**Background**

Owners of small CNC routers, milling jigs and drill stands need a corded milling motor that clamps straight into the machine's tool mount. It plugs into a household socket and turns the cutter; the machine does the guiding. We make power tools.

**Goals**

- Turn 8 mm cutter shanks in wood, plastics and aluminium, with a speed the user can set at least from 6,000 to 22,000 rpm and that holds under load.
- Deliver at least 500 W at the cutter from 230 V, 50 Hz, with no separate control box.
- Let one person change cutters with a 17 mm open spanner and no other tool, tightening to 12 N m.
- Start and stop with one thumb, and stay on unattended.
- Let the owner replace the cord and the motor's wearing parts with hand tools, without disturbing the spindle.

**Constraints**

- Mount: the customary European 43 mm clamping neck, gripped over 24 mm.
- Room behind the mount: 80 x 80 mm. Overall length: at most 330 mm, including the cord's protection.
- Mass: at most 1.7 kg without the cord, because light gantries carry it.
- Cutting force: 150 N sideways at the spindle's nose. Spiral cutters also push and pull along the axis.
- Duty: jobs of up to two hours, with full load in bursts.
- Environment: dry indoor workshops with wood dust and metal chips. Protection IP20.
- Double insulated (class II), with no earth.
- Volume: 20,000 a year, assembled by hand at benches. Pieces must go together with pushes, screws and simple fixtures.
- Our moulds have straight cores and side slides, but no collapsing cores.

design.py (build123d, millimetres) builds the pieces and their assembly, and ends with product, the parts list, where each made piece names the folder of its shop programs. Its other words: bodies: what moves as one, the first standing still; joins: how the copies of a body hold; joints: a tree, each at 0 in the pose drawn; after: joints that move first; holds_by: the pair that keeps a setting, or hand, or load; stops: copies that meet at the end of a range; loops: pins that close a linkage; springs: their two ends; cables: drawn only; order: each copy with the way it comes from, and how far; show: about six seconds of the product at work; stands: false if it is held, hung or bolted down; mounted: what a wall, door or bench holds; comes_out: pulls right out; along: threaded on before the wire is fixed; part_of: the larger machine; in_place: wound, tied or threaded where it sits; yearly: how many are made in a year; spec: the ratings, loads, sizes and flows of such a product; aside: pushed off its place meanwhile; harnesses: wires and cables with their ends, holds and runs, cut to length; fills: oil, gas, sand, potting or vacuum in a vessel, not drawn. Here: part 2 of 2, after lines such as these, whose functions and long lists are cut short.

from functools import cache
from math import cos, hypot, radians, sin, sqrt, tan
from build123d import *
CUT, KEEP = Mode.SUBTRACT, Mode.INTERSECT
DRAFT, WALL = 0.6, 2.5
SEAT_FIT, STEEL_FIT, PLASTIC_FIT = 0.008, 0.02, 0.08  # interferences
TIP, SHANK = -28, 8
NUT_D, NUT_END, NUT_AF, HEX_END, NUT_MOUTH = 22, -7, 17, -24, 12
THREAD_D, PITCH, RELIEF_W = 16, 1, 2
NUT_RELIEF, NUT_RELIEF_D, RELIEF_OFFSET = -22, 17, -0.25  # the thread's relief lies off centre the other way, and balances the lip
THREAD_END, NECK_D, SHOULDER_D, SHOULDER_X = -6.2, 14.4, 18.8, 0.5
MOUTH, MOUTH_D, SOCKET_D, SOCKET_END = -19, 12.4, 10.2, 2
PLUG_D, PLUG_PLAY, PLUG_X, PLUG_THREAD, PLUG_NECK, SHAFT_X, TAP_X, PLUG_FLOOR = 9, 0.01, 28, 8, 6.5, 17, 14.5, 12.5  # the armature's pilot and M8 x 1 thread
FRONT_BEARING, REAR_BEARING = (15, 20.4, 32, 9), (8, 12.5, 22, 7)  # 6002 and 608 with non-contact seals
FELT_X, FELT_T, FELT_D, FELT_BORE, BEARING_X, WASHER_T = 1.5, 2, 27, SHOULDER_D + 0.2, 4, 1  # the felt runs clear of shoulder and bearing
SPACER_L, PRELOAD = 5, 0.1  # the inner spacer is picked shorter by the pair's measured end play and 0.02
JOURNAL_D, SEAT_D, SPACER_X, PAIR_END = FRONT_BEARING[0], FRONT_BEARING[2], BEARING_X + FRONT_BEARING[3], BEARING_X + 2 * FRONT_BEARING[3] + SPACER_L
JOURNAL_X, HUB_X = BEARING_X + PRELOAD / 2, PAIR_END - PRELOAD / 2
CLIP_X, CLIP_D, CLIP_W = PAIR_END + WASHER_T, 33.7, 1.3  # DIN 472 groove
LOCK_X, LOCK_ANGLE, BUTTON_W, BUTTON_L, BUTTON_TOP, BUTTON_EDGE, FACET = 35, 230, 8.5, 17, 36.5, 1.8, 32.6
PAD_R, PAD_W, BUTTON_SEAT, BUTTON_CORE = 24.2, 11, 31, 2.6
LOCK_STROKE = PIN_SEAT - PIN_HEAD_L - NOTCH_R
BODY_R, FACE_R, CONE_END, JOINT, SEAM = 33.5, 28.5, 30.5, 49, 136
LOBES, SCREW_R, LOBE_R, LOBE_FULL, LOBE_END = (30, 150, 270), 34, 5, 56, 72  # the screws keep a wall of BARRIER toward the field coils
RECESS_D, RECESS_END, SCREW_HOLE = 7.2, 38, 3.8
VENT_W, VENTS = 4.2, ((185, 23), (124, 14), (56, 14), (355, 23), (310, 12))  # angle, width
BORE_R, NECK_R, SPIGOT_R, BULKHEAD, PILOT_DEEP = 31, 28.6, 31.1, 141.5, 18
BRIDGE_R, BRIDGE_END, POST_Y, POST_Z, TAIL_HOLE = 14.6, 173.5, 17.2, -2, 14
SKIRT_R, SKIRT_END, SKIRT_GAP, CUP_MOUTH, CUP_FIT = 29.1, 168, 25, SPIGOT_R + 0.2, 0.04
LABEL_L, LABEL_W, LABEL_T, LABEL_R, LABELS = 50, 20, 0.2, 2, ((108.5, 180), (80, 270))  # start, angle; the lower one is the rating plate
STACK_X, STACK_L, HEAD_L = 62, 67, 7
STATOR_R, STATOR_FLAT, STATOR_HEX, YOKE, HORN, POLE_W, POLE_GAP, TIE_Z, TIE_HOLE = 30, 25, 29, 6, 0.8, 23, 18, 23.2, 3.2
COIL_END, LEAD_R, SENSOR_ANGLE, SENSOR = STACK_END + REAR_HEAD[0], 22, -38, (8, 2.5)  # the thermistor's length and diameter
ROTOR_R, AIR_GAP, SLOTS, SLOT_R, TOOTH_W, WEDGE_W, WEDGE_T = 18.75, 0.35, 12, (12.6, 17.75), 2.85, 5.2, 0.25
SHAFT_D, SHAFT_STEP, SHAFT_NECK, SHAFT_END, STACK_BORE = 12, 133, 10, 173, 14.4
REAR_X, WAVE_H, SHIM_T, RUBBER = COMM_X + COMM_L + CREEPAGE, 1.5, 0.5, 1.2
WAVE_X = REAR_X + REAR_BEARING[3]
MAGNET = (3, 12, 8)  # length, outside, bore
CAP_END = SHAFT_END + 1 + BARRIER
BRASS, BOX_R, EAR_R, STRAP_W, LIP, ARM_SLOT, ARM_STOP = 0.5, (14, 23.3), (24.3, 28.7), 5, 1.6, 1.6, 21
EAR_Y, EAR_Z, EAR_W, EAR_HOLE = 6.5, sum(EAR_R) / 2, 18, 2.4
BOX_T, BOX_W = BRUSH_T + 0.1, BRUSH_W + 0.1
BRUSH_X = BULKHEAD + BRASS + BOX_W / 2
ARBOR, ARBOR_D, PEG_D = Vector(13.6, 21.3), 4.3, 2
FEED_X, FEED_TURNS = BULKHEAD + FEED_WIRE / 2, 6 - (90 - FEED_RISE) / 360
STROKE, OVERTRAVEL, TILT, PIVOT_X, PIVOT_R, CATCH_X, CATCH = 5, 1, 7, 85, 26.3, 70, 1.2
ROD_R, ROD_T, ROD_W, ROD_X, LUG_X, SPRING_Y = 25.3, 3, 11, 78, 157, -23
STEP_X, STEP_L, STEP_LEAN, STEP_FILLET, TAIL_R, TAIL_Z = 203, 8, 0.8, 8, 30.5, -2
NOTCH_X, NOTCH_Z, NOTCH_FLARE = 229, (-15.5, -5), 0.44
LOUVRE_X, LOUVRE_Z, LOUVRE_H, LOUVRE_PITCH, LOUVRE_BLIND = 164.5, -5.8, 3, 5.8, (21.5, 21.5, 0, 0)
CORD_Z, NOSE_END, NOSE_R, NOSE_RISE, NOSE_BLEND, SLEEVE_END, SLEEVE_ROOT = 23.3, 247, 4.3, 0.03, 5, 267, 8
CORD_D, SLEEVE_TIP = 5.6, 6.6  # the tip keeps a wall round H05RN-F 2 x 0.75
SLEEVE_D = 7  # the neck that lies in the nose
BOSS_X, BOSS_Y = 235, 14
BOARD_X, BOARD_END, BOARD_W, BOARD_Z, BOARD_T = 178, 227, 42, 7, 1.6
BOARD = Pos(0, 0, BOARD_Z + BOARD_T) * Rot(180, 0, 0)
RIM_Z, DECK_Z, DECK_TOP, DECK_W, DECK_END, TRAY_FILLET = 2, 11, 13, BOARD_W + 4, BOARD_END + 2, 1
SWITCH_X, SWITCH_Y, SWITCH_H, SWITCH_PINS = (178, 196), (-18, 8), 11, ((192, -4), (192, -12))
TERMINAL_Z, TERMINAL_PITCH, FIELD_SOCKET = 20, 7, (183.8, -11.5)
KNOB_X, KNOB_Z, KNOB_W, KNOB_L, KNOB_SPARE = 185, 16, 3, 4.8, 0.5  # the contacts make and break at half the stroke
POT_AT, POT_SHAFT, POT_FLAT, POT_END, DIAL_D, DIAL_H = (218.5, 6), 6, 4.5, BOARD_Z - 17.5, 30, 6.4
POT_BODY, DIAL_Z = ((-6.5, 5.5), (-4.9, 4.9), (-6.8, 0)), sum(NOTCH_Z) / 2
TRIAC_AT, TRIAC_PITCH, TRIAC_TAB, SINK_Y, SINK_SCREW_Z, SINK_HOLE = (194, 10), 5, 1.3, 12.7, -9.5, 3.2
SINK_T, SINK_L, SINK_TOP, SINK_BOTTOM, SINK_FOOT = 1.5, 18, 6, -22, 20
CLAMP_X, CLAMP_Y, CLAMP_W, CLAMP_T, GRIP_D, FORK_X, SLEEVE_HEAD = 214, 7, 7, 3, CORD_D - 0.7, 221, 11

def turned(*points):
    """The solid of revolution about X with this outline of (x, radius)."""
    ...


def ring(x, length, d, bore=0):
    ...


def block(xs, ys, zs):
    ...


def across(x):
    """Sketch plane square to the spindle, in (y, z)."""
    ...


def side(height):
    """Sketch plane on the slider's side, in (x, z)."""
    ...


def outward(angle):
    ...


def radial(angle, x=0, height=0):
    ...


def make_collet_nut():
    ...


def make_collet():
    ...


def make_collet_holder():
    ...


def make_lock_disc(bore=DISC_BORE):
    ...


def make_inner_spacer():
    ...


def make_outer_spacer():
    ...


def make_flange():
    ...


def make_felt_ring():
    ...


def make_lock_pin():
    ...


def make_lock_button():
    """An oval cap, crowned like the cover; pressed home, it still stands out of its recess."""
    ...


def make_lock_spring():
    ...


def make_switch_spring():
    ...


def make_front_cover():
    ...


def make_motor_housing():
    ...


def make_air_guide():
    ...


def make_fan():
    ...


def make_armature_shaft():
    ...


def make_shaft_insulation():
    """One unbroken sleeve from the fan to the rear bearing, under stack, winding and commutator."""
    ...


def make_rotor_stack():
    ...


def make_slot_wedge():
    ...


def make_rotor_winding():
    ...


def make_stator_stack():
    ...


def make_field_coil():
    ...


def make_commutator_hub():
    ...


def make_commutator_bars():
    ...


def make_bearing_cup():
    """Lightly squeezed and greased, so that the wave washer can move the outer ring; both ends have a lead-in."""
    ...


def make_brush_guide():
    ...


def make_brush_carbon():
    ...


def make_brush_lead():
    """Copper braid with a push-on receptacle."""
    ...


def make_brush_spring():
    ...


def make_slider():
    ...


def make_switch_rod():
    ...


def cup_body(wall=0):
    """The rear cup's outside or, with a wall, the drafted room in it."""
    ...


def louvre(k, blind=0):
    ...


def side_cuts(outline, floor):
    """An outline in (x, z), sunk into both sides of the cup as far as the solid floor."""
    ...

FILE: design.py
def make_rear_cup():
    with BuildSketch() as blind:
        for k in 0, 1:
            start, end = louvre(k), louvre(k, LOUVRE_BLIND[k] + 1)
            Polygon(start[0], end[0], end[3], start[3], align=None)
    with BuildSketch() as flute:
        Polygon((193, -15), (198.5, -14.8), (201, -12.6), (226, -9.6), (198, -9.8), align=None)
        fillet(flute.vertices().sort_by(Axis.X)[:-1], 1)
    with BuildSketch() as crease:
        SlotArc(Edge.make_three_point_arc((170, 18.5), (182, 23), (188.5, 29)), 0.6)
    with BuildPart() as cup:
        add(cup_body())
        screw = Pos(BOSS_X, BOSS_Y, DECK_TOP)  # sunk screw
        add(cup_body(WALL) - screw * turned((0, 0), (0, 4.8), (15, 5), (15, 0)), mode=CUT)
        add(screw * turned((0, 0), (0, 1.6), (WALL, 1.6), (WALL, 3.1), (15, 3.3), (15, 0)), mode=CUT)
        with Locations((0, 0, CORD_Z)):
            add(turned((FORK_X, 0), (FORK_X, SLEEVE_D / 2 + 0.35), (NOSE_END, SLEEVE_D / 2 + 0.05), (NOSE_END, 0)), mode=CUT)
        add(side_cuts(blind.sketch, ring(SEAM, 100, 2 * BODY_R - 1.6)), mode=CUT)
        add(side_cuts(crease.sketch, ring(SEAM, 100, 2 * BODY_R - 0.5)), mode=CUT)
        add(side_cuts(flute.sketch, Pos(0, 0, TAIL_Z) * ring(SEAM, 100, 2 * TAIL_R - 1.2)), mode=CUT)
        for way in 1, -1:
            with BuildSketch(side(way * (BODY_R + 1))):
                for k, shut in enumerate(LOUVRE_BLIND):
                    Polygon(*louvre(k, shut), align=None)
            extrude(amount=-way * 14, taper=3, mode=CUT)
        with BuildSketch(across(NOTCH_X)):  # slot for the dial
            with Locations((POT_AT[1], DIAL_Z)):
                RectangleRounded(27, DIAL_H + 1.4, 0.8)
        extrude(amount=-WALL, mode=CUT)
    return cup.part


def tray_room():
    """The room for board and potting, with four pads for the board."""
    floor = Plane(((BOARD_X + BOARD_END) / 2, 0, DECK_Z))
    with BuildPart() as room:
        with BuildSketch(floor):
            RectangleRounded(BOARD_END - BOARD_X + 1, BOARD_W + 1, TRAY_FILLET + 0.1)
        extrude(amount=RIM_Z - DECK_Z, taper=-DRAFT)
        fillet(room.faces().sort_by(Axis.Z)[-1].edges(), TRAY_FILLET)
        with BuildSketch(floor), GridLocations(BOARD_END - BOARD_X - 6, BOARD_W - 6, 2, 2):
            Circle(1.2)
        extrude(amount=BOARD_Z + BOARD_T - DECK_Z, taper=DRAFT, mode=CUT)
    return room.part


def make_carrier():
    with BuildPart() as carrier:
        with BuildSketch(across(CAP_END)), Locations((0, RIM_Z)):
            Trapezoid(DECK_W, DECK_TOP - RIM_Z, 90 - DRAFT, align=(Align.CENTER, Align.MIN))
        extrude(amount=DECK_END - CAP_END)
        with BuildSketch(across(BRIDGE_END)), GridLocations(2 * POST_Y, 0, 2, 1):  # feet
            with Locations((0, POST_Z)):
                Circle(3.4)
                Rectangle(6.8, DECK_Z - POST_Z, align=(Align.CENTER, Align.MIN))
                Circle(1.6, mode=CUT)
        extrude(amount=CAP_END - BRIDGE_END)
        with BuildSketch(Plane((sum(SWITCH_X) / 2, sum(SWITCH_Y) / 2, DECK_TOP))):  # ribs that take the switch's thrust
            with GridLocations(SWITCH_X[1] - SWITCH_X[0] + 1.7, 0, 2, 1):
                Rectangle(1.5, 22)
        extrude(amount=2.5, taper=DRAFT)
        with BuildSketch(Plane.XY.offset(DECK_TOP)):  # cord saddle, and the fork for the sleeve's head
            with Locations((CLAMP_X, 0)):
                Rectangle(3, 2 * CLAMP_Y)
                with GridLocations(0, 2 * CLAMP_Y, 1, 2):
                    Circle(3.2)
            with Locations((FORK_X + 1, 0)):
                Rectangle(2, 14)
        extrude(amount=CORD_Z - DECK_TOP, taper=DRAFT)
        add(Pos(0, 0, CORD_Z) * ring(CLAMP_X - 4, 8, GRIP_D), mode=CUT)
        add(Pos(0, 0, CORD_Z) * ring(FORK_X - 1, 4, SLEEVE_D), mode=CUT)
        with Locations((0, BOSS_Y, DECK_TOP)):  # boss for the cup's screw
            add(turned((DECK_END - 4, 0), (DECK_END - 4, 3.2), (BOSS_X, 3.05), (BOSS_X, 0)))
            add(turned((BOARD_END, 0), (BOARD_END, 1.1), (BOSS_X, 1.2), (BOSS_X, 0)), mode=CUT)
        add(tray_room(), mode=CUT)
        with BuildSketch(Plane.XY.offset(DECK_Z)), Locations(*SWITCH_PINS):
            Circle(0.7)
        extrude(amount=DECK_TOP - DECK_Z, mode=CUT)
        with BuildSketch(Plane((CLAMP_X, 0, CORD_Z))):
            with GridLocations(0, 2 * CLAMP_Y, 1, 2):
                Circle(1.2)
        extrude(amount=DECK_TOP - CORD_Z, taper=DRAFT, mode=CUT)
    return carrier.part


def make_cord_clamp():
    with BuildPart() as clamp:
        with BuildSketch():
            SlotCenterToCenter(2 * CLAMP_Y, CLAMP_W, rotation=90)
            with GridLocations(0, 2 * CLAMP_Y, 1, 2):
                Circle(1.6, mode=CUT)
        extrude(amount=CLAMP_T)
        add(turned((-3.2, 0), (-3, GRIP_D / 2 + 2), (3, GRIP_D / 2 + 2), (3.2, 0)))
        add(ring(-4, 8, GRIP_D), mode=CUT)
        split(bisect_by=Plane.XY)
    return clamp.part


def make_cord_sleeve():
    bore, r = CORD_D / 2, SLEEVE_D / 2
    return turned((FORK_X - 3, bore), (FORK_X - 3, SLEEVE_HEAD / 2), (FORK_X, SLEEVE_HEAD / 2), (FORK_X, r), (NOSE_END, r),
                  (NOSE_END, SLEEVE_ROOT / 2), (SLEEVE_END, SLEEVE_TIP / 2), (SLEEVE_END, bore))


def board_outline():
    return [(BOARD_X, -BOARD_W / 2), (BOARD_END, -BOARD_W / 2), (BOARD_END, BOARD_W / 2), (BOARD_X, BOARD_W / 2)]


def make_controller():
    with BuildPart() as board:
        with BuildSketch():
            Polygon(*board_outline(), align=None)
            with Locations(*[(x, -y) for x, y in SWITCH_PINS]):
                Circle(0.65, mode=CUT)
            with Locations((POT_AT[0], -POT_AT[1])), GridLocations(0, 8.8, 1, 2):  # the potentiometer's lugs
                SlotOverall(2.1, 1.8, mode=CUT)
            with Locations((FIELD_SOCKET[0] + 3.4, 1.5 - FIELD_SOCKET[1])):  # the JST VH socket's peg
                Circle(0.7, mode=CUT)
        extrude(amount=BOARD_T)
    return board.part


def make_heat_sink():
    with BuildPart() as sink:
        with BuildSketch(across(TRIAC_AT[0])):
            with Locations((SINK_Y + SINK_T, SINK_BOTTOM)):
                RectangleRounded(80, 80, 2 * SINK_T, align=(Align.MAX, Align.MIN))
                Rectangle(SINK_FOOT, SINK_TOP - SINK_BOTTOM, align=(Align.MAX, Align.MIN), mode=KEEP)
            with Locations((SINK_Y, SINK_BOTTOM + SINK_T)):
                RectangleRounded(80, 80, SINK_T, align=(Align.MAX, Align.MIN), mode=CUT)
        extrude(amount=SINK_L / 2, both=True)
        with BuildSketch(side(-SINK_Y)):
            with Locations((TRIAC_AT[0], SINK_SCREW_Z)):
                Circle(SINK_HOLE / 2)
        extrude(amount=-SINK_T, mode=CUT)
    return sink.part


def d_shaft(tight=0):
    """Section of a potentiometer's 6 mm D shaft."""
    with BuildSketch() as section:
        Circle((POT_SHAFT - tight) / 2)
        with Locations((POT_FLAT - (POT_SHAFT + tight) / 2, 0)):
            Rectangle(POT_SHAFT, POT_SHAFT, align=(Align.MIN, Align.CENTER), mode=CUT)
    return section.sketch


def make_speed_dial():
    web = POT_END - DIAL_Z + DIAL_H / 2
    with BuildPart() as dial:
        with BuildSketch():
            Circle(DIAL_D / 2)
        extrude(amount=DIAL_H, taper=1)
        with BuildSketch():  # grip flutes
            with PolarLocations(DIAL_D / 2 + 0.3, 30):
                Circle(0.8)
        extrude(amount=DIAL_H, taper=-1, mode=CUT)
        with BuildSketch(Plane.XY.offset(DIAL_H)):  # a tick at each of the six speeds
            with PolarLocations(DIAL_D / 2, 6, 30):
                Rectangle(1.2, 0.6)
        extrude(amount=-3, mode=CUT)
        with BuildSketch(Plane.XY.offset(web)):
            Circle(DIAL_D / 2 - 2.2)
        extrude(amount=DIAL_H, taper=-1, mode=CUT)
        with BuildSketch(Plane.XY.offset(web)):
            Circle(POT_SHAFT / 2 + 1.8)
        extrude(amount=DIAL_H - web, taper=1)
        with BuildSketch(Plane.XY.offset(web)):
            add(d_shaft(PLASTIC_FIT))
        extrude(amount=DIAL_H, mode=CUT)
    return dial.part


def make_label():
    half = LABEL_W / 2 / (BODY_R + LABEL_T / 2)
    with BuildPart() as label:
        with BuildSketch(across(0)):
            Circle(BODY_R + LABEL_T)
            Circle(BODY_R, mode=CUT)
            Polygon((0, 0), (40, -40 * tan(half)), (40, 40 * tan(half)), align=None, mode=KEEP)
        extrude(amount=LABEL_L)
        fillet(label.edges().filter_by(lambda edge: edge.length < 2 * LABEL_T), LABEL_R)
    return label.part


def make_bearing_ring(bore, outside, width):
    with BuildPart() as race:
        with BuildSketch():
            Circle(outside / 2)
            Circle(bore / 2, mode=CUT)
        extrude(amount=width)
    return race.part


def make_bearing(bore, middle, outside, width):
    return make_bearing_ring(bore, middle, width), make_bearing_ring(middle + 0.2, outside, width)


def make_circlip():
    with BuildPart() as clip:
        with BuildSketch(across(0)):
            Circle(CLIP_D / 2)
            with Locations((0, -0.6)):
                Circle(CLIP_D / 2 - 2.6, mode=CUT)
            with Locations((-5.6, -13), (5.6, -13)):
                Circle(2.5)
                Circle(1.25, mode=CUT)
            Rectangle(6.6, CLIP_D, align=(Align.CENTER, Align.MAX), mode=CUT)
        extrude(amount=CLIP_W - 0.1)
    return clip.part


def make_wave_washer():
    thickness = 0.3
    wave = (WAVE_H - thickness) / 2
    rims = [Edge.make_spline([outward(a) * d / 2 + (wave + wave * cos(radians(3 * a)), 0, 0) for a in range(5, 360, 5)]) for d in (16.8, 21.6)]
    with BuildPart() as washer:
        extrude(Face.make_surface_from_curves(*rims), amount=thickness, dir=(1, 0, 0))
    return washer.part


def make_screw(d, length, tapping=True):
    """Pan-head screw with a cross recess."""
    rim, top = 0.94 * d, 0.8 * d
    tip, point = (0.1 * d, 0.8 * d) if tapping else (0.4 * d, 0.1 * d)
    with BuildPart() as screw:
        with BuildSketch(Plane.XZ) as half:
            Polygon((0, -length), (tip, -length), (d / 2, point - length), (d / 2, 0), (rim, 0), (rim, top), (0, top), align=None)
            fillet(half.vertices().group_by(Axis.X)[-1].sort_by(Axis.Y)[-1], 0.35 * d)
        revolve()
        with Locations((0, 0, top)), PolarLocations(0, 2, angular_range=180):
            Box(d, 0.22 * d, 0.9 * d, mode=CUT)
    return screw.part


def make_nut():
    """M3 with a nylon insert."""
    with BuildPart() as nut:
        with BuildSketch():
            RegularPolygon(2.75, 6, major_radius=False)
        extrude(amount=2.4)
        Cylinder(2.6, 4, align=(Align.CENTER, Align.CENTER, Align.MIN))
        Cylinder(1.5, 8, mode=CUT)
    return nut.part


def make_switch():
    """Sunk screw terminals take the cord; two pins go down into the board."""
    top, reach = DECK_TOP + SWITCH_H, KNOB_W / 2 + KNOB_SPARE
    with BuildPart() as case:
        add(block(SWITCH_X, SWITCH_Y, (DECK_TOP, top)))
        add(block((KNOB_X - OVERTRAVEL - reach, KNOB_X + STROKE + reach), (SWITCH_Y[0], SWITCH_Y[0] + 4),
                  (KNOB_Z - KNOB_W / 2 - 0.05, KNOB_Z + KNOB_W / 2 + 0.05)), mode=CUT)
        with Locations((sum(SWITCH_X) / 2, SWITCH_Y[1])), Locations((0, 0, TERMINAL_Z), (0, -4.5, top)), GridLocations(TERMINAL_PITCH, 0, 2, 1):
            Box(3, 4, 3, mode=CUT)
        with BuildSketch(Plane.XY.offset(DECK_TOP)), Locations(*SWITCH_PINS):
            Circle(0.55)
        extrude(amount=BOARD_Z - 1.5 - DECK_TOP)
    return case.part


def make_switch_knob():
    return block((-KNOB_W / 2, KNOB_W / 2), (-KNOB_L, 3.95), (-KNOB_W / 2, KNOB_W / 2))


def make_potentiometer():
    with BuildPart() as body:
        add(block(*POT_BODY))
        with Locations((0, 0, -6.8)):
            Cylinder(POT_SHAFT / 2 + 0.05, 10, mode=CUT)
    return body.part


def make_potentiometer_shaft():
    with BuildPart() as shaft:
        with BuildSketch(Plane.XY.offset(POT_END - BOARD_Z)):
            add(d_shaft())
        extrude(amount=7)
        with BuildSketch(Plane.XY.offset(-1.8)):
            Circle(POT_SHAFT / 2)
        extrude(amount=POT_END - BOARD_Z + 8.8)
    return shaft.part


def make_triac():
    """TO-220 case with its legs spread."""
    back = SINK_Y - TRIAC_AT[1]
    with BuildPart() as triac:
        add(block((-5.1, 5.1), (back - 4.5, back), (-13, -4)))
        add(block((-5.1, 5.1), (back - TRIAC_TAB, back), (-19.4, -4)))
        with BuildSketch(side(-0.25)):
            for k in -1, 0, 1:
                Polygon((2.54 * k - 0.5, -4), (2.54 * k + 0.5, -4), (TRIAC_PITCH * k + 0.5, 0), (TRIAC_PITCH * k - 0.5, 0), align=None)
        extrude(amount=0.5)
        with Locations((0, 0, SINK_SCREW_Z - BOARD_Z)):
            Cylinder(1.8, 10, rotation=(90, 0, 0), mode=CUT)
    return triac.part


HEIGHT = SCREW_R + LOBE_R  # of the spindle's axis above the floor
MOTOR = Pos(0, 0, HEIGHT)
X, Y, Z = Vector(1, 0, 0), Vector(0, 1, 0), Vector(0, 0, 1)
LOCK = outward(LOCK_ANGLE)


def at(x, y=0, z=0):
    return Vector(x, y, z + HEIGHT)


def polar(x, r, angle):
    return at(x) + outward(angle) * r


def facing(point, way):
    return Plane(point, z_dir=way).location


if __name__ == "__main__":
    pair = MOTOR, MOTOR * Rot(180, 0, 0)
    lock = Plane(at(LOCK_X), x_dir=LOCK, z_dir=X).location
    front_rings, rear_rings = make_bearing(*FRONT_BEARING), make_bearing(*REAR_BEARING)
    screw, small_screw = make_screw(2.9, 9.5), make_screw(2.2, 6.5)
    assembly = Compound(children=[
        MOTOR * make_motor_housing(),  # Motor housing-1
        MOTOR * make_front_cover(),  # Front cover-1
        MOTOR * make_rear_cup(),  # Rear cup-1
        MOTOR * make_flange(),  # Flange-1
        MOTOR * make_collet_nut(),  # Collet nut-1
        MOTOR * make_collet(),  # Collet-1
        MOTOR * make_collet_holder(),  # Collet holder-1
        Pos(at(FELT_X)) * make_felt_ring(),  # Felt ring-1
        *[facing(at(x), X) * front_rings[0] for x in (JOURNAL_X, HUB_X - FRONT_BEARING[3])],  # Front bearing inner
        *[facing(at(x), X) * front_rings[1] for x in (BEARING_X, SPACER_X + SPACER_L)],  # Front bearing outer
        Pos(at(SPACER_X + PRELOAD / 2)) * make_inner_spacer(),  # Inner spacer-1
        Pos(at(SPACER_X)) * make_outer_spacer(),  # Outer spacer-1
        Pos(at(PAIR_END)) * ring(0, WASHER_T, SEAT_D - 0.1, 26),  # Support washer-1
        Pos(at(CLIP_X)) * make_circlip(),  # Circlip-1
        MOTOR * make_lock_disc(),  # Lock disc-1
        lock * make_lock_pin(),  # Lock pin-1
        lock * make_lock_button(),  # Lock button-1
        facing(polar(LOCK_X, PAD_R, LOCK_ANGLE), LOCK) * make_lock_spring(),  # Lock spring-1
        MOTOR * make_armature_shaft(),  # Armature shaft-1
        MOTOR * make_shaft_insulation(),  # Shaft insulation-1
        MOTOR * make_rotor_stack(),  # Rotor stack-1
        MOTOR * make_rotor_winding(),  # Rotor winding-1
        MOTOR * make_commutator_hub(),  # Commutator hub-1
        MOTOR * make_commutator_bars(),  # Commutator bars-1
        *[MOTOR * radial((k + 0.5) * 360 / SLOTS, STACK_X, SLOT_R[1] - WEDGE_T).location * make_slot_wedge() for k in range(SLOTS)],  # Slot wedge
        MOTOR * make_fan(),  # Fan-1
        MOTOR * make_air_guide(),  # Air guide-1
        facing(at(REAR_X), X) * rear_rings[0],  # Rear bearing inner-1
        facing(at(REAR_X), X) * rear_rings[1],  # Rear bearing outer-1
        Pos(at(WAVE_X)) * make_wave_washer(),  # Wave washer-1
        Pos(at(WAVE_X + WAVE_H)) * ring(0, SHIM_T, REAR_BEARING[2] - 0.1, 16),  # Shim-1
        MOTOR * make_bearing_cup(),  # Bearing cup-1
        Pos(at(SHAFT_END - MAGNET[0])) * ring(0, *MAGNET),  # Magnet ring-1
        MOTOR * make_stator_stack(),  # Stator stack-1
        *[place * make_field_coil() for place in pair],  # Field coil
        Pos(polar(COIL_END - SENSOR[0], LEAD_R, SENSOR_ANGLE)) * ring(0, *SENSOR),  # Thermistor-1
        *[place * make_brush_guide() for place in pair],  # Brush guide
        *[place * make_brush_carbon() for place in pair],  # Brush carbon
        *[place * make_brush_lead() for place in pair],  # Brush lead
        *[place * across(FEED_X).location * Pos(ARBOR) * make_brush_spring() for place in pair],  # Brush spring
        MOTOR * make_slider(),  # Slider-1
        MOTOR * make_switch_rod(),  # Switch rod-1
        facing(at(BULKHEAD, SPRING_Y), X) * make_switch_spring(),  # Switch spring-1
        MOTOR * make_carrier(),  # Carrier-1
        MOTOR * BOARD * make_controller(),  # Controller-1
        MOTOR * make_switch(),  # Switch-1
        Pos(at(KNOB_X, SWITCH_Y[0], KNOB_Z)) * make_switch_knob(),  # Switch knob-1
        Pos(at(*POT_AT, BOARD_Z)) * make_potentiometer(),  # Potentiometer-1
        Pos(at(*POT_AT, BOARD_Z)) * make_potentiometer_shaft(),  # Potentiometer shaft-1
        Pos(at(*POT_AT, DIAL_Z - DIAL_H / 2)) * make_speed_dial(),  # Speed dial-1
        Pos(at(*TRIAC_AT, BOARD_Z)) * make_triac(),  # Triac-1
        MOTOR * make_heat_sink(),  # Heat sink-1
        facing(at(TRIAC_AT[0], SINK_Y - TRIAC_TAB, SINK_SCREW_Z), -Y) * make_screw(3, 8, tapping=False),  # Triac screw-1
        Plane(at(TRIAC_AT[0], SINK_Y + SINK_T, SINK_SCREW_Z), x_dir=X, z_dir=Y).location * make_nut(),  # Triac nut-1
        Pos(at(CLAMP_X, 0, CORD_Z)) * make_cord_clamp(),  # Cord clamp-1
        Pos(at(0, 0, CORD_Z)) * make_cord_sleeve(),  # Cord sleeve-1
        *[Pos(at(x)) * Rot(angle, 0, 0) * make_label() for x, angle in LABELS],  # Label
        *[facing(polar(RECESS_END, SCREW_R, angle), -X) * make_screw(3.5, 22) for angle in LOBES],  # Front screw
        *[facing(at(STACK_X, 0, z), -X) * make_screw(2.9, 76) for z in (TIE_Z, -TIE_Z)],  # Stator screw
        *[facing(at(BULKHEAD + BRASS, y, z), X) * small_screw for z in (EAR_Z, -EAR_Z) for y in (EAR_Y, -EAR_Y)],  # Guide screw
        *[facing(at(CAP_END, y, POST_Z), X) * screw for y in (POST_Y, -POST_Y)],  # Carrier screw
        *[facing(at(CLAMP_X, y, CORD_Z + CLAMP_T), Z) * screw for y in (CLAMP_Y, -CLAMP_Y)],  # Clamp screw
        facing(at(BOSS_X + WALL, BOSS_Y, DECK_TOP), X) * screw,  # Cup screw-1
    ])


def copies(name, count=2):
    return [f"{name}-{k + 1}" for k in range(count)]


def put(names, way, travel):
    return {"put": [names] if isinstance(names, str) else names, "from": way, "travel": travel}


def coil_end(coil, angle):
    return {"on": f"Field coil-{coil}", "by": "weld", "at": polar(COIL_END, LEAD_R, angle), "out": X}


def socket(reference):
    return {"board": "Controller-1", "ref": reference, "after": "Carrier screw-1"}


def brush_wire(coil, guide, angle, way):
    joint = {"on": f"Brush guide-{guide}", "by": "solder", "at": at(BRUSH_X + 1, -way * (BOX_T / 2 + BRASS), way * (BOX_R[0] + 3)), "out": -way * Y}
    return {"name": f"Brush wire {guide}", "after": "Thermistor-1", "ends": {"a": coil_end(coil, angle), "b": {**joint, "after": "Guide screw-1"}},
            "runs": [["a", 17, polar(BULKHEAD, LEAD_R, angle), "b"]], "wires": [[f"BRUSH{guide}", "a.1", "b.1", LEAD, AMPS]]}


NYLON, SHELL, BLACK = "PA6-GF30 V0", "#353638 plastic", "#1e1e1f plastic"
MADE = {
    "Motor housing": (NYLON, SHELL), "Rear cup": (NYLON, SHELL), "Front cover": (NYLON, BLACK),
    "Flange": ("stainless steel 304", "stainless steel"), "Felt ring": ("felt", "grey felt"),
    "Collet nut": ("alloy steel 42CrMo4", "blackened steel"), "Collet": ("alloy steel 42CrMo4", "bright steel"),
    "Collet holder": ("alloy steel 42CrMo4", "blackened steel"), "Lock disc": ("sintered steel", "steel"),
    "Lock pin": ("case-hardening steel 16MnCr5", "steel"), "Lock button": ("acetal (POM)", BLACK),
    "Lock spring": ("spring steel", "steel"), "Armature shaft": ("steel C45", "steel"),
    "Shaft insulation": ("BMC", "white plastic"), "Rotor stack": ("electrical steel M400-50A", "steel"),
    "Rotor winding": ("copper winding", "copper"), "Fan": ("PA6-GF30", "#d8d8d2 plastic"), "Air guide": (NYLON, BLACK),
    "Bearing cup": ("rubber NBR", "black rubber"), "Stator stack": ("electrical steel M400-50A", "steel"),
    "Field coil": ("copper winding", "copper"), "Brush guide": ("brass C260", "brass"),
    "Brush spring": ("spring steel", "steel"), "Slot wedge": ("aramid paper", "#d9cfb0 plastic"),
    "Inner spacer": ("steel C45", "steel"), "Outer spacer": ("steel C45", "steel"),
    "Slider": ("acetal (POM)", BLACK), "Switch rod": (NYLON, BLACK), "Switch spring": ("spring steel", "steel"),
    "Carrier": (NYLON, BLACK), "Controller": ("FR4", "black"), "Speed dial": ("PC-ABS V0", BLACK),
    "Heat sink": ("aluminium 5052-H32", "aluminium"), "Cord clamp": (NYLON, BLACK),
    "Cord sleeve": ("TPE", "#353638 rubber"), "Label": ("PET", "black plastic"),
}
BRUSH = "motor carbon brush 6 x 9 x 15, 6.5 A, grooved, with lead and receptacle 2.8"
COMMUTATOR = "hook commutator 25 x 13 x 16, 24 bars, reinforced, without bush"
SWITCH = "power tool slide switch, two-pole, 8 (8) A 250 V, 50,000 cycles, 3 mm gap, 7 mm travel, spring return, screw terminals and pins"
POT = "PCB potentiometer 9 mm, sealed, 100k linear, insulated D shaft 6 x 17.5"
BOUGHT = {
    "Front bearing inner": ("BEARING 6002",), "Front bearing outer": ("BEARING 6002",),
    "Rear bearing inner": ("BEARING 608",), "Rear bearing outer": ("BEARING 608",),
    "Front screw": ("TAPPING 3.5x22",), "Stator screw": ("TAPPING 2.9x76",),
    "Triac screw": ("ISO7045 M3x8",), "Triac nut": ("ISO10511 M3",),
    "Guide screw": ("TAPPING 2.2x6.5",),
    "Carrier screw": ("TAPPING 2.9x9.5",), "Clamp screw": ("TAPPING 2.9x9.5",), "Cup screw": ("TAPPING 2.9x9.5",),
    "Support washer": ("support washer 26 x 32 x 1", "steel", "steel", 2.1),  # picked by thickness to take out the end play
    "Circlip": ("bore circlip DIN 472 32 x 1.2, groove 33.7 x 1.3", "spring steel", "blackened steel", 2.3, True),
    "Wave washer": ("wave spring washer for bearing 608, split, 21.6 x 16.8 x 0.3, 2.5 high when free, 50 N", "spring steel", "steel", 0.33, True),
    "Shim": ("shim ring 16 x 22 x 0.5, steel, DIN 988", "steel", "steel", 0.7),
    "Magnet ring": ("ring magnet 12 x 8 x 3, magnetised across, neodymium, 150 C grade", "neodymium magnet", "nickel", 1.4),
    "Commutator hub": (COMMUTATOR, "bakelite", "brown plastic", 6), "Commutator bars": (COMMUTATOR, "copper", "copper", 21),
    "Thermistor": ("PTC thermistor 140 C, insulated, with leads", "ceramic", "blue plastic", 0.12),
    "Brush carbon": (BRUSH, "carbon graphite", "black", 1.3), "Brush lead": (BRUSH, "copper rope", "copper", 0.4, True),
    "Switch": (SWITCH, "pbt", "black plastic", 8), "Switch knob": (SWITCH, "pbt", "red plastic", 0.1),
    "Potentiometer": (POT, "pbt", "green plastic", 1.8), "Potentiometer shaft": (POT, "pbt", "black plastic", 0.6),
    "Triac": ("triac BTA16-600SW, 16 A 600 V, insulated TO-220", "epoxy", "black plastic", 2),
}
LEAD, VOLTS, WATTS = "0.5 mm2 silicone black", 230, 1050
AMPS = 4.9  # at a power factor of 0.93
WEDGES = copies("Slot wedge", SLOTS)

product = {
    "name": "Milling motor, 1050 W, 43 mm collar",
    "yearly": 20000,
    "part_of": "CNC router", "stands": False, "mounted": ["Flange-1"],
    "pieces": {**{name: {"folder": name.lower().replace(" ", "_"), "material": material, "finish": finish} for name, (material, finish) in MADE.items()},
               **{name: dict(zip(("bought", "material", "finish", "grams", "flexible"), entry)) for name, entry in BOUGHT.items()}},
    "bodies": {
        "frame": ["Motor housing-1"],  # with the brushes, which slide in their guides only as they wear
        "rotor": ["Collet holder-1", *copies("Front bearing inner"), "Inner spacer-1", "Lock disc-1", "Armature shaft-1", "Shaft insulation-1", "Rotor stack-1",
                  "Rotor winding-1", "Commutator hub-1", "Commutator bars-1", *WEDGES, "Fan-1", "Rear bearing inner-1", "Magnet ring-1"],
        "nut": ["Collet nut-1", "Collet-1"],  # the collet travels with the nut, but can turn in it
        "lock": ["Lock pin-1", "Lock button-1"], "rod": ["Switch rod-1"], "slider": ["Slider-1"],
        "knob": ["Switch knob-1"], "dial": ["Potentiometer shaft-1", "Speed dial-1"],
    },
    "joins": [
        *[[name, "Collet holder-1", "press"] for name in (*copies("Front bearing inner"), "Lock disc-1")],
        ["Felt ring-1", "Flange-1", "glue"], ["Collet-1", "Collet nut-1", "snap"],
        *[[name, "Armature shaft-1", "press"] for name in ("Fan-1", "Rear bearing inner-1")],
        *[["Shaft insulation-1", name, "overmould"] for name in ("Armature shaft-1", "Rotor stack-1")], ["Commutator hub-1", "Shaft insulation-1", "glue"],
        *[[name, "Rotor stack-1", "glue"] for name in ("Rotor winding-1", *WEDGES)], ["Rotor winding-1", "Commutator bars-1", "weld"],
        ["Magnet ring-1", "Armature shaft-1", "glue"], ["Bearing cup-1", "Motor housing-1", "press"],
        *[[name, "Stator stack-1", "glue"] for name in copies("Field coil")], ["Thermistor-1", "Field coil-1", "glue"],
        # Button and fan sit on knurls; the dial sits on a flat, and its slot keeps it on
        ["Lock button-1", "Lock pin-1", "press"], ["Speed dial-1", "Potentiometer shaft-1", "press"], ["Slider-1", "Switch rod-1", "snap"],
        *[[name, "Controller-1", "solder"] for name in ("Switch-1", "Potentiometer-1", "Triac-1")],
        ["Controller-1", "Carrier-1", "glue"],  # by the potting
        *[[f"Brush lead-{k}", f"Brush guide-{k}", "press"] for k in (1, 2)],
        *[[name, "Motor housing-1", "glue"] for name in copies("Label")], ["Label-1", "Rear cup-1", "glue"],
    ],
    "joints": [
        {"name": "spindle", "type": "hinge", "on": "frame", "moves": "rotor", "at": at(BEARING_X), "axis": -X},
        {"name": "nut", "type": "screw", "on": "rotor", "moves": "nut", "at": at(MOUTH), "axis": -X, "pitch": PITCH, "range": [0, 360 * (NUT_END - MOUTH + 1) / PITCH], "comes_out": True},
        # The pin goes in at any of the disc's four notches
        {"name": "lock", "type": "slide", "on": "frame", "moves": "lock", "at": polar(LOCK_X, PAD_R, LOCK_ANGLE), "axis": -LOCK, "range": [0, LOCK_STROKE]},
        # The rod's spring keeps the tooth in its catch; at OFF the tooth rides on the pocket's floor
        {"name": "switch off", "type": "slide", "on": "frame", "moves": "rod", "at": at(BULKHEAD, -PIVOT_R), "axis": X, "range": [-OVERTRAVEL, STROKE],
         "after": {"release": TILT}, "holds_by": ["Slider-1", "Motor housing-1"]},
        {"name": "release", "type": "hinge", "on": "rod", "moves": "slider", "at": at(PIVOT_X, -PIVOT_R), "axis": Z, "range": [0, TILT]},
        {"name": "knob", "type": "slide", "on": "frame", "moves": "knob", "at": at(KNOB_X, SWITCH_Y[0], KNOB_Z), "axis": X, "range": [-OVERTRAVEL - KNOB_SPARE, STROKE + KNOB_SPARE]},
        {"name": "speed", "type": "hinge", "on": "frame", "moves": "dial", "at": at(*POT_AT, BOARD_Z - 4), "axis": Z, "range": [-150, 150]},
    ],
    "stops": [
        {"joint": "nut", "at": 0, "between": ["Collet-1", "Collet holder-1"]},  # as if closed on an 8 mm shank
        {"joint": "lock", "at": 0, "between": ["Lock pin-1", "Flange-1"]},
        {"joint": "lock", "at": LOCK_STROKE, "between": ["Lock pin-1", "Lock disc-1"]},
        {"joint": "switch off", "at": -OVERTRAVEL, "between": ["Switch rod-1", "Motor housing-1"]},
        {"joint": "switch off", "at": STROKE, "between": ["Slider-1", "Motor housing-1"]},
    ],
    # Poured to the tray's rim once the controller is tested, it covers both sides of the board, the triac's legs and the heat sink's edge;
    # dummy plugs keep it out of the two sockets until it has set
    "fills": [{"in": "Carrier-1", "of": "polyurethane potting", "litres": 0.013}],
    "loops": [{"between": ["rod", "knob"], "type": "slot", "at": at(KNOB_X, SWITCH_Y[0] - KNOB_L / 2, KNOB_Z), "axis": Y, "along": Z}],
    "springs": [
        {"copy": "Lock spring-1", "from": ["frame", polar(LOCK_X, PAD_R, LOCK_ANGLE)], "to": ["lock", polar(LOCK_X, BUTTON_SEAT, LOCK_ANGLE)]},
        {"copy": "Switch spring-1", "from": ["frame", at(BULKHEAD, SPRING_Y)], "to": ["rod", at(LUG_X, SPRING_Y)]},
    ],
    "harnesses": [
        {"name": "Mains cord", "after": "Cord sleeve-1",  # threaded through cup and sleeve first; it runs on to a two-pin plug
         "ends": {"mains": {"by": "open", "at": at(SLEEVE_END + 1, 0, CORD_Z), "out": -X},
                  "strip": {"by": "strip", "at": at(CLAMP_X - 9, 0, CORD_Z), "along": -X},
                  "switch": {"on": "Switch-1", "by": "screw", "at": at(sum(SWITCH_X) / 2, SWITCH_Y[1], TERMINAL_Z), "out": Y, "row": X, "pitch": TERMINAL_PITCH}},
         "holds": {"sleeve": {"by": "Cord sleeve-1", "at": at(NOSE_END, 0, CORD_Z), "along": -X},
                   "clamp": {"by": "Cord clamp-1", "at": at(CLAMP_X, 0, CORD_Z), "along": -X, "after": "Cord clamp-1"}},
         "runs": [["mains", SLEEVE_END + 1 - NOSE_END, "sleeve", NOSE_END - CLAMP_X, "clamp", 8, "strip"],
                  ["strip", 47, at(SWITCH_X[1] - 2, 19, TERMINAL_Z - 2), "switch"]],
         "cables": [{"kind": "2x0.75 rubber cable H05RN-F", "d": CORD_D, "from": "mains", "to": "strip", "cores": [["L", "1", "1", "brown", AMPS], ["N", "2", "2", "blue", AMPS]]}],
         "wires": [["L", "strip.1", "switch.1", "0.75 mm2 brown", AMPS], ["N", "strip.2", "switch.2", "0.75 mm2 blue", AMPS]]},
        {"name": "Field leads", "after": "Thermistor-1", "ends": {"a": coil_end(1, -29), "b": coil_end(2, 218), "board": socket("J2")},
         "runs": [["a", 70, polar(BULKHEAD, LEAD_R, -30), at(SKIRT_END, 12, -19), "board"], ["b", 60, polar(BULKHEAD, LEAD_R, 218), at(SKIRT_END, -14, -19), "board"]],
         "wires": [["MOTOR", "a.1", "board.3", LEAD, AMPS], ["N", "b.1", "board.1", LEAD, AMPS]]},
        brush_wire(1, 2, -47, -1), brush_wire(2, 1, 133, 1),
        {"name": "Thermistor leads", "after": "Thermistor-1",
         "ends": {"ptc": {"on": "Thermistor-1", "by": "lead", "at": polar(COIL_END, LEAD_R, SENSOR_ANGLE), "out": X, "pitch": 1}, "board": socket("J3")},
         "runs": [["ptc", 60, polar(BULKHEAD, LEAD_R, SENSOR_ANGLE), at(BRIDGE_END, 15, -12), "board"]],
         "wires": [[net, f"ptc.{pin}", f"board.{pin}", "AWG26 PTFE white", 0.001] for pin, net in ((1, "TEMP"), (2, "LSW"))]},
    ],
    "order": [
        {"group": "stator", "steps": [
            {"put": ["Stator stack-1"]}, {"put": copies("Field coil"), "in_place": "wound"}, put("Thermistor-1", X, 10)]},
        # Wound, wedged and impregnated, the armature has its commutator skimmed, and is balanced with its fan and magnet
        {"group": "armature", "steps": [
            {"put": ["Armature shaft-1"]}, put("Rotor stack-1", X, 110), put("Shaft insulation-1", X, 125),
            put(["Commutator hub-1", "Commutator bars-1"], X, 45), {"put": ["Rotor winding-1"], "in_place": "wound"}, put(WEDGES, X, 110), put("Fan-1", -X, 40),
            put(["Rear bearing inner-1", "Rear bearing outer-1"], X, 25), put("Magnet ring-1", X, 10)]},
        # The armature is screwed in with 6 N m against the spindle lock; with it out, the holder is pressed out forward to change the bearings
        {"group": "spindle", "steps": [
            {"put": ["Flange-1"]}, put("Felt ring-1", X, 55), put(["Front bearing inner-1", "Front bearing outer-1"], X, 50),
            put(["Inner spacer-1", "Outer spacer-1"], X, 45), put(["Front bearing inner-2", "Front bearing outer-2"], X, 40),
            put("Support washer-1", X, 30), put("Circlip-1", X, 30), {"put": ["Lock pin-1"], "path": [LOCK * -20, X * 30]},
            put("Collet holder-1", -X, 45), put("Lock disc-1", X, 30), put("@armature", X, 40)]},
        {"group": "triac", "steps": [{"put": ["Heat sink-1"]}, put("Triac-1", Z, 25), put("Triac screw-1", -Y, 10), put("Triac nut-1", Y, 10)]},
        {"group": "controller", "steps": [
            {"put": ["Controller-1"]}, put(["Potentiometer-1", "Potentiometer shaft-1"], -Z, 15), put("@triac", -Z, 15), put("Carrier-1", Z, 25),
            put(["Switch-1", "Switch knob-1"], Z, 15), put("Speed dial-1", -Z, 15)]},
        {"put": ["Motor housing-1"]}, put("Bearing cup-1", -X, 125), put("Shim-1", -X, 125), put("Wave washer-1", -X, 125),
        put("@stator", -X, 90), put(copies("Stator screw"), -X, 85), put("Air guide-1", -X, 10), put("@spindle", -X, 135),
        {**put("Front cover-1", -X, 75), "aside": {"Lock pin-1": LOCK * -3}},
        put(copies("Front screw", 3), -X, 40), put("Lock spring-1", LOCK, 15), put("Lock button-1", LOCK, 10),
        put("Brush guide-1", Z, 25), put("Brush guide-2", -Z, 25), put(copies("Guide screw", 4), X, 45),
        put(["Brush carbon-1", "Brush lead-1"], Z, 25), put(["Brush carbon-2", "Brush lead-2"], -Z, 25), put(copies("Brush spring"), X, 45),
        put("Switch spring-1", X, 40), put("Switch rod-1", X, 100), put("Slider-1", -Y, 15),
        {"put": ["@controller"], "path": [Y * 4.5, X * 70]}, put(copies("Carrier screw"), X, 75),
        put("Cord sleeve-1", Z, 15), put("Cord clamp-1", Z, 15), put(copies("Clamp screw"), Z, 15),

        put("Rear cup-1", X, 140), put("Cup screw-1", X, 25), put("Label-1", -Y, 10), put("Label-2", -Z, 10),
        {"group": "collet", "steps": [{"put": ["Collet nut-1"]}, put("Collet-1", X, 25)]}, put("@collet", -X, 25),
    ],
    "show": [
        {"move": {"spindle": 1080, "speed": 120}, "seconds": 1.6, "steady": True},
        {"move": {"release": TILT}, "seconds": 0.3}, {"move": {"switch off": STROKE}, "seconds": 0.3},
        {"move": {"lock": LOCK_STROKE}, "seconds": 0.4}, {"move": {"nut": 540}, "seconds": 0.7},
        {"move": {"nut": 0}, "seconds": 0.7}, {"move": {"lock": 0}, "seconds": 0.3},
        {"move": {"switch off": 0}, "seconds": 0.4}, {"move": {"release": 0}, "seconds": 0.2},
        {"move": {"spindle": 2520}, "seconds": 1.6, "steady": True},
    ],
    "spec": {
        "volts": VOLTS, "watts": WATTS, "ip": 20, "size": [SLEEVE_END - TIP, None, HEIGHT + BODY_R], "grams": 1700,
        "mates": [["Flange-1", "43 mm clamping collar"], ["Collet-1", "8 mm cutter shank"]],
        "loads": [{"on": "Collet holder-1", "newtons": 150, "way": Y, "at": at(MOUTH)}, {"joint": "spindle", "newton_metres": 0.4},
                  {"on": "Rear cup-1", "newtons": 150, "way": -Z, "at": at(STEP_X, 0, BODY_R)}],
        "flows": [{"of": "air", "in": at(STEP_X - 5, 4 - BODY_R, LOUVRE_Z + LOUVRE_PITCH + LOUVRE_H / 2), "out": polar(JOINT - VENT_W / 2, BORE_R, VENTS[0][0])}],
    },
}
product["pieces"]["Brush spring"]["flexible"] = True  # its arm is lifted over the brush
for name, male, d, start, end in (("Collet holder", True, THREAD_D, MOUTH, THREAD_END), ("Collet nut", False, THREAD_D, NUT_RELIEF + RELIEF_W, NUT_END),
                                  ("Armature shaft", True, PLUG_THREAD, SHAFT_X, PLUG_X - RELIEF_W), ("Collet holder", False, PLUG_THREAD, TAP_X, PLUG_X - 1)):
    product["pieces"][name].setdefault("threads", []).append({"male": male, "d": d, "pitch": PITCH, "from": X * start, "to": X * end})
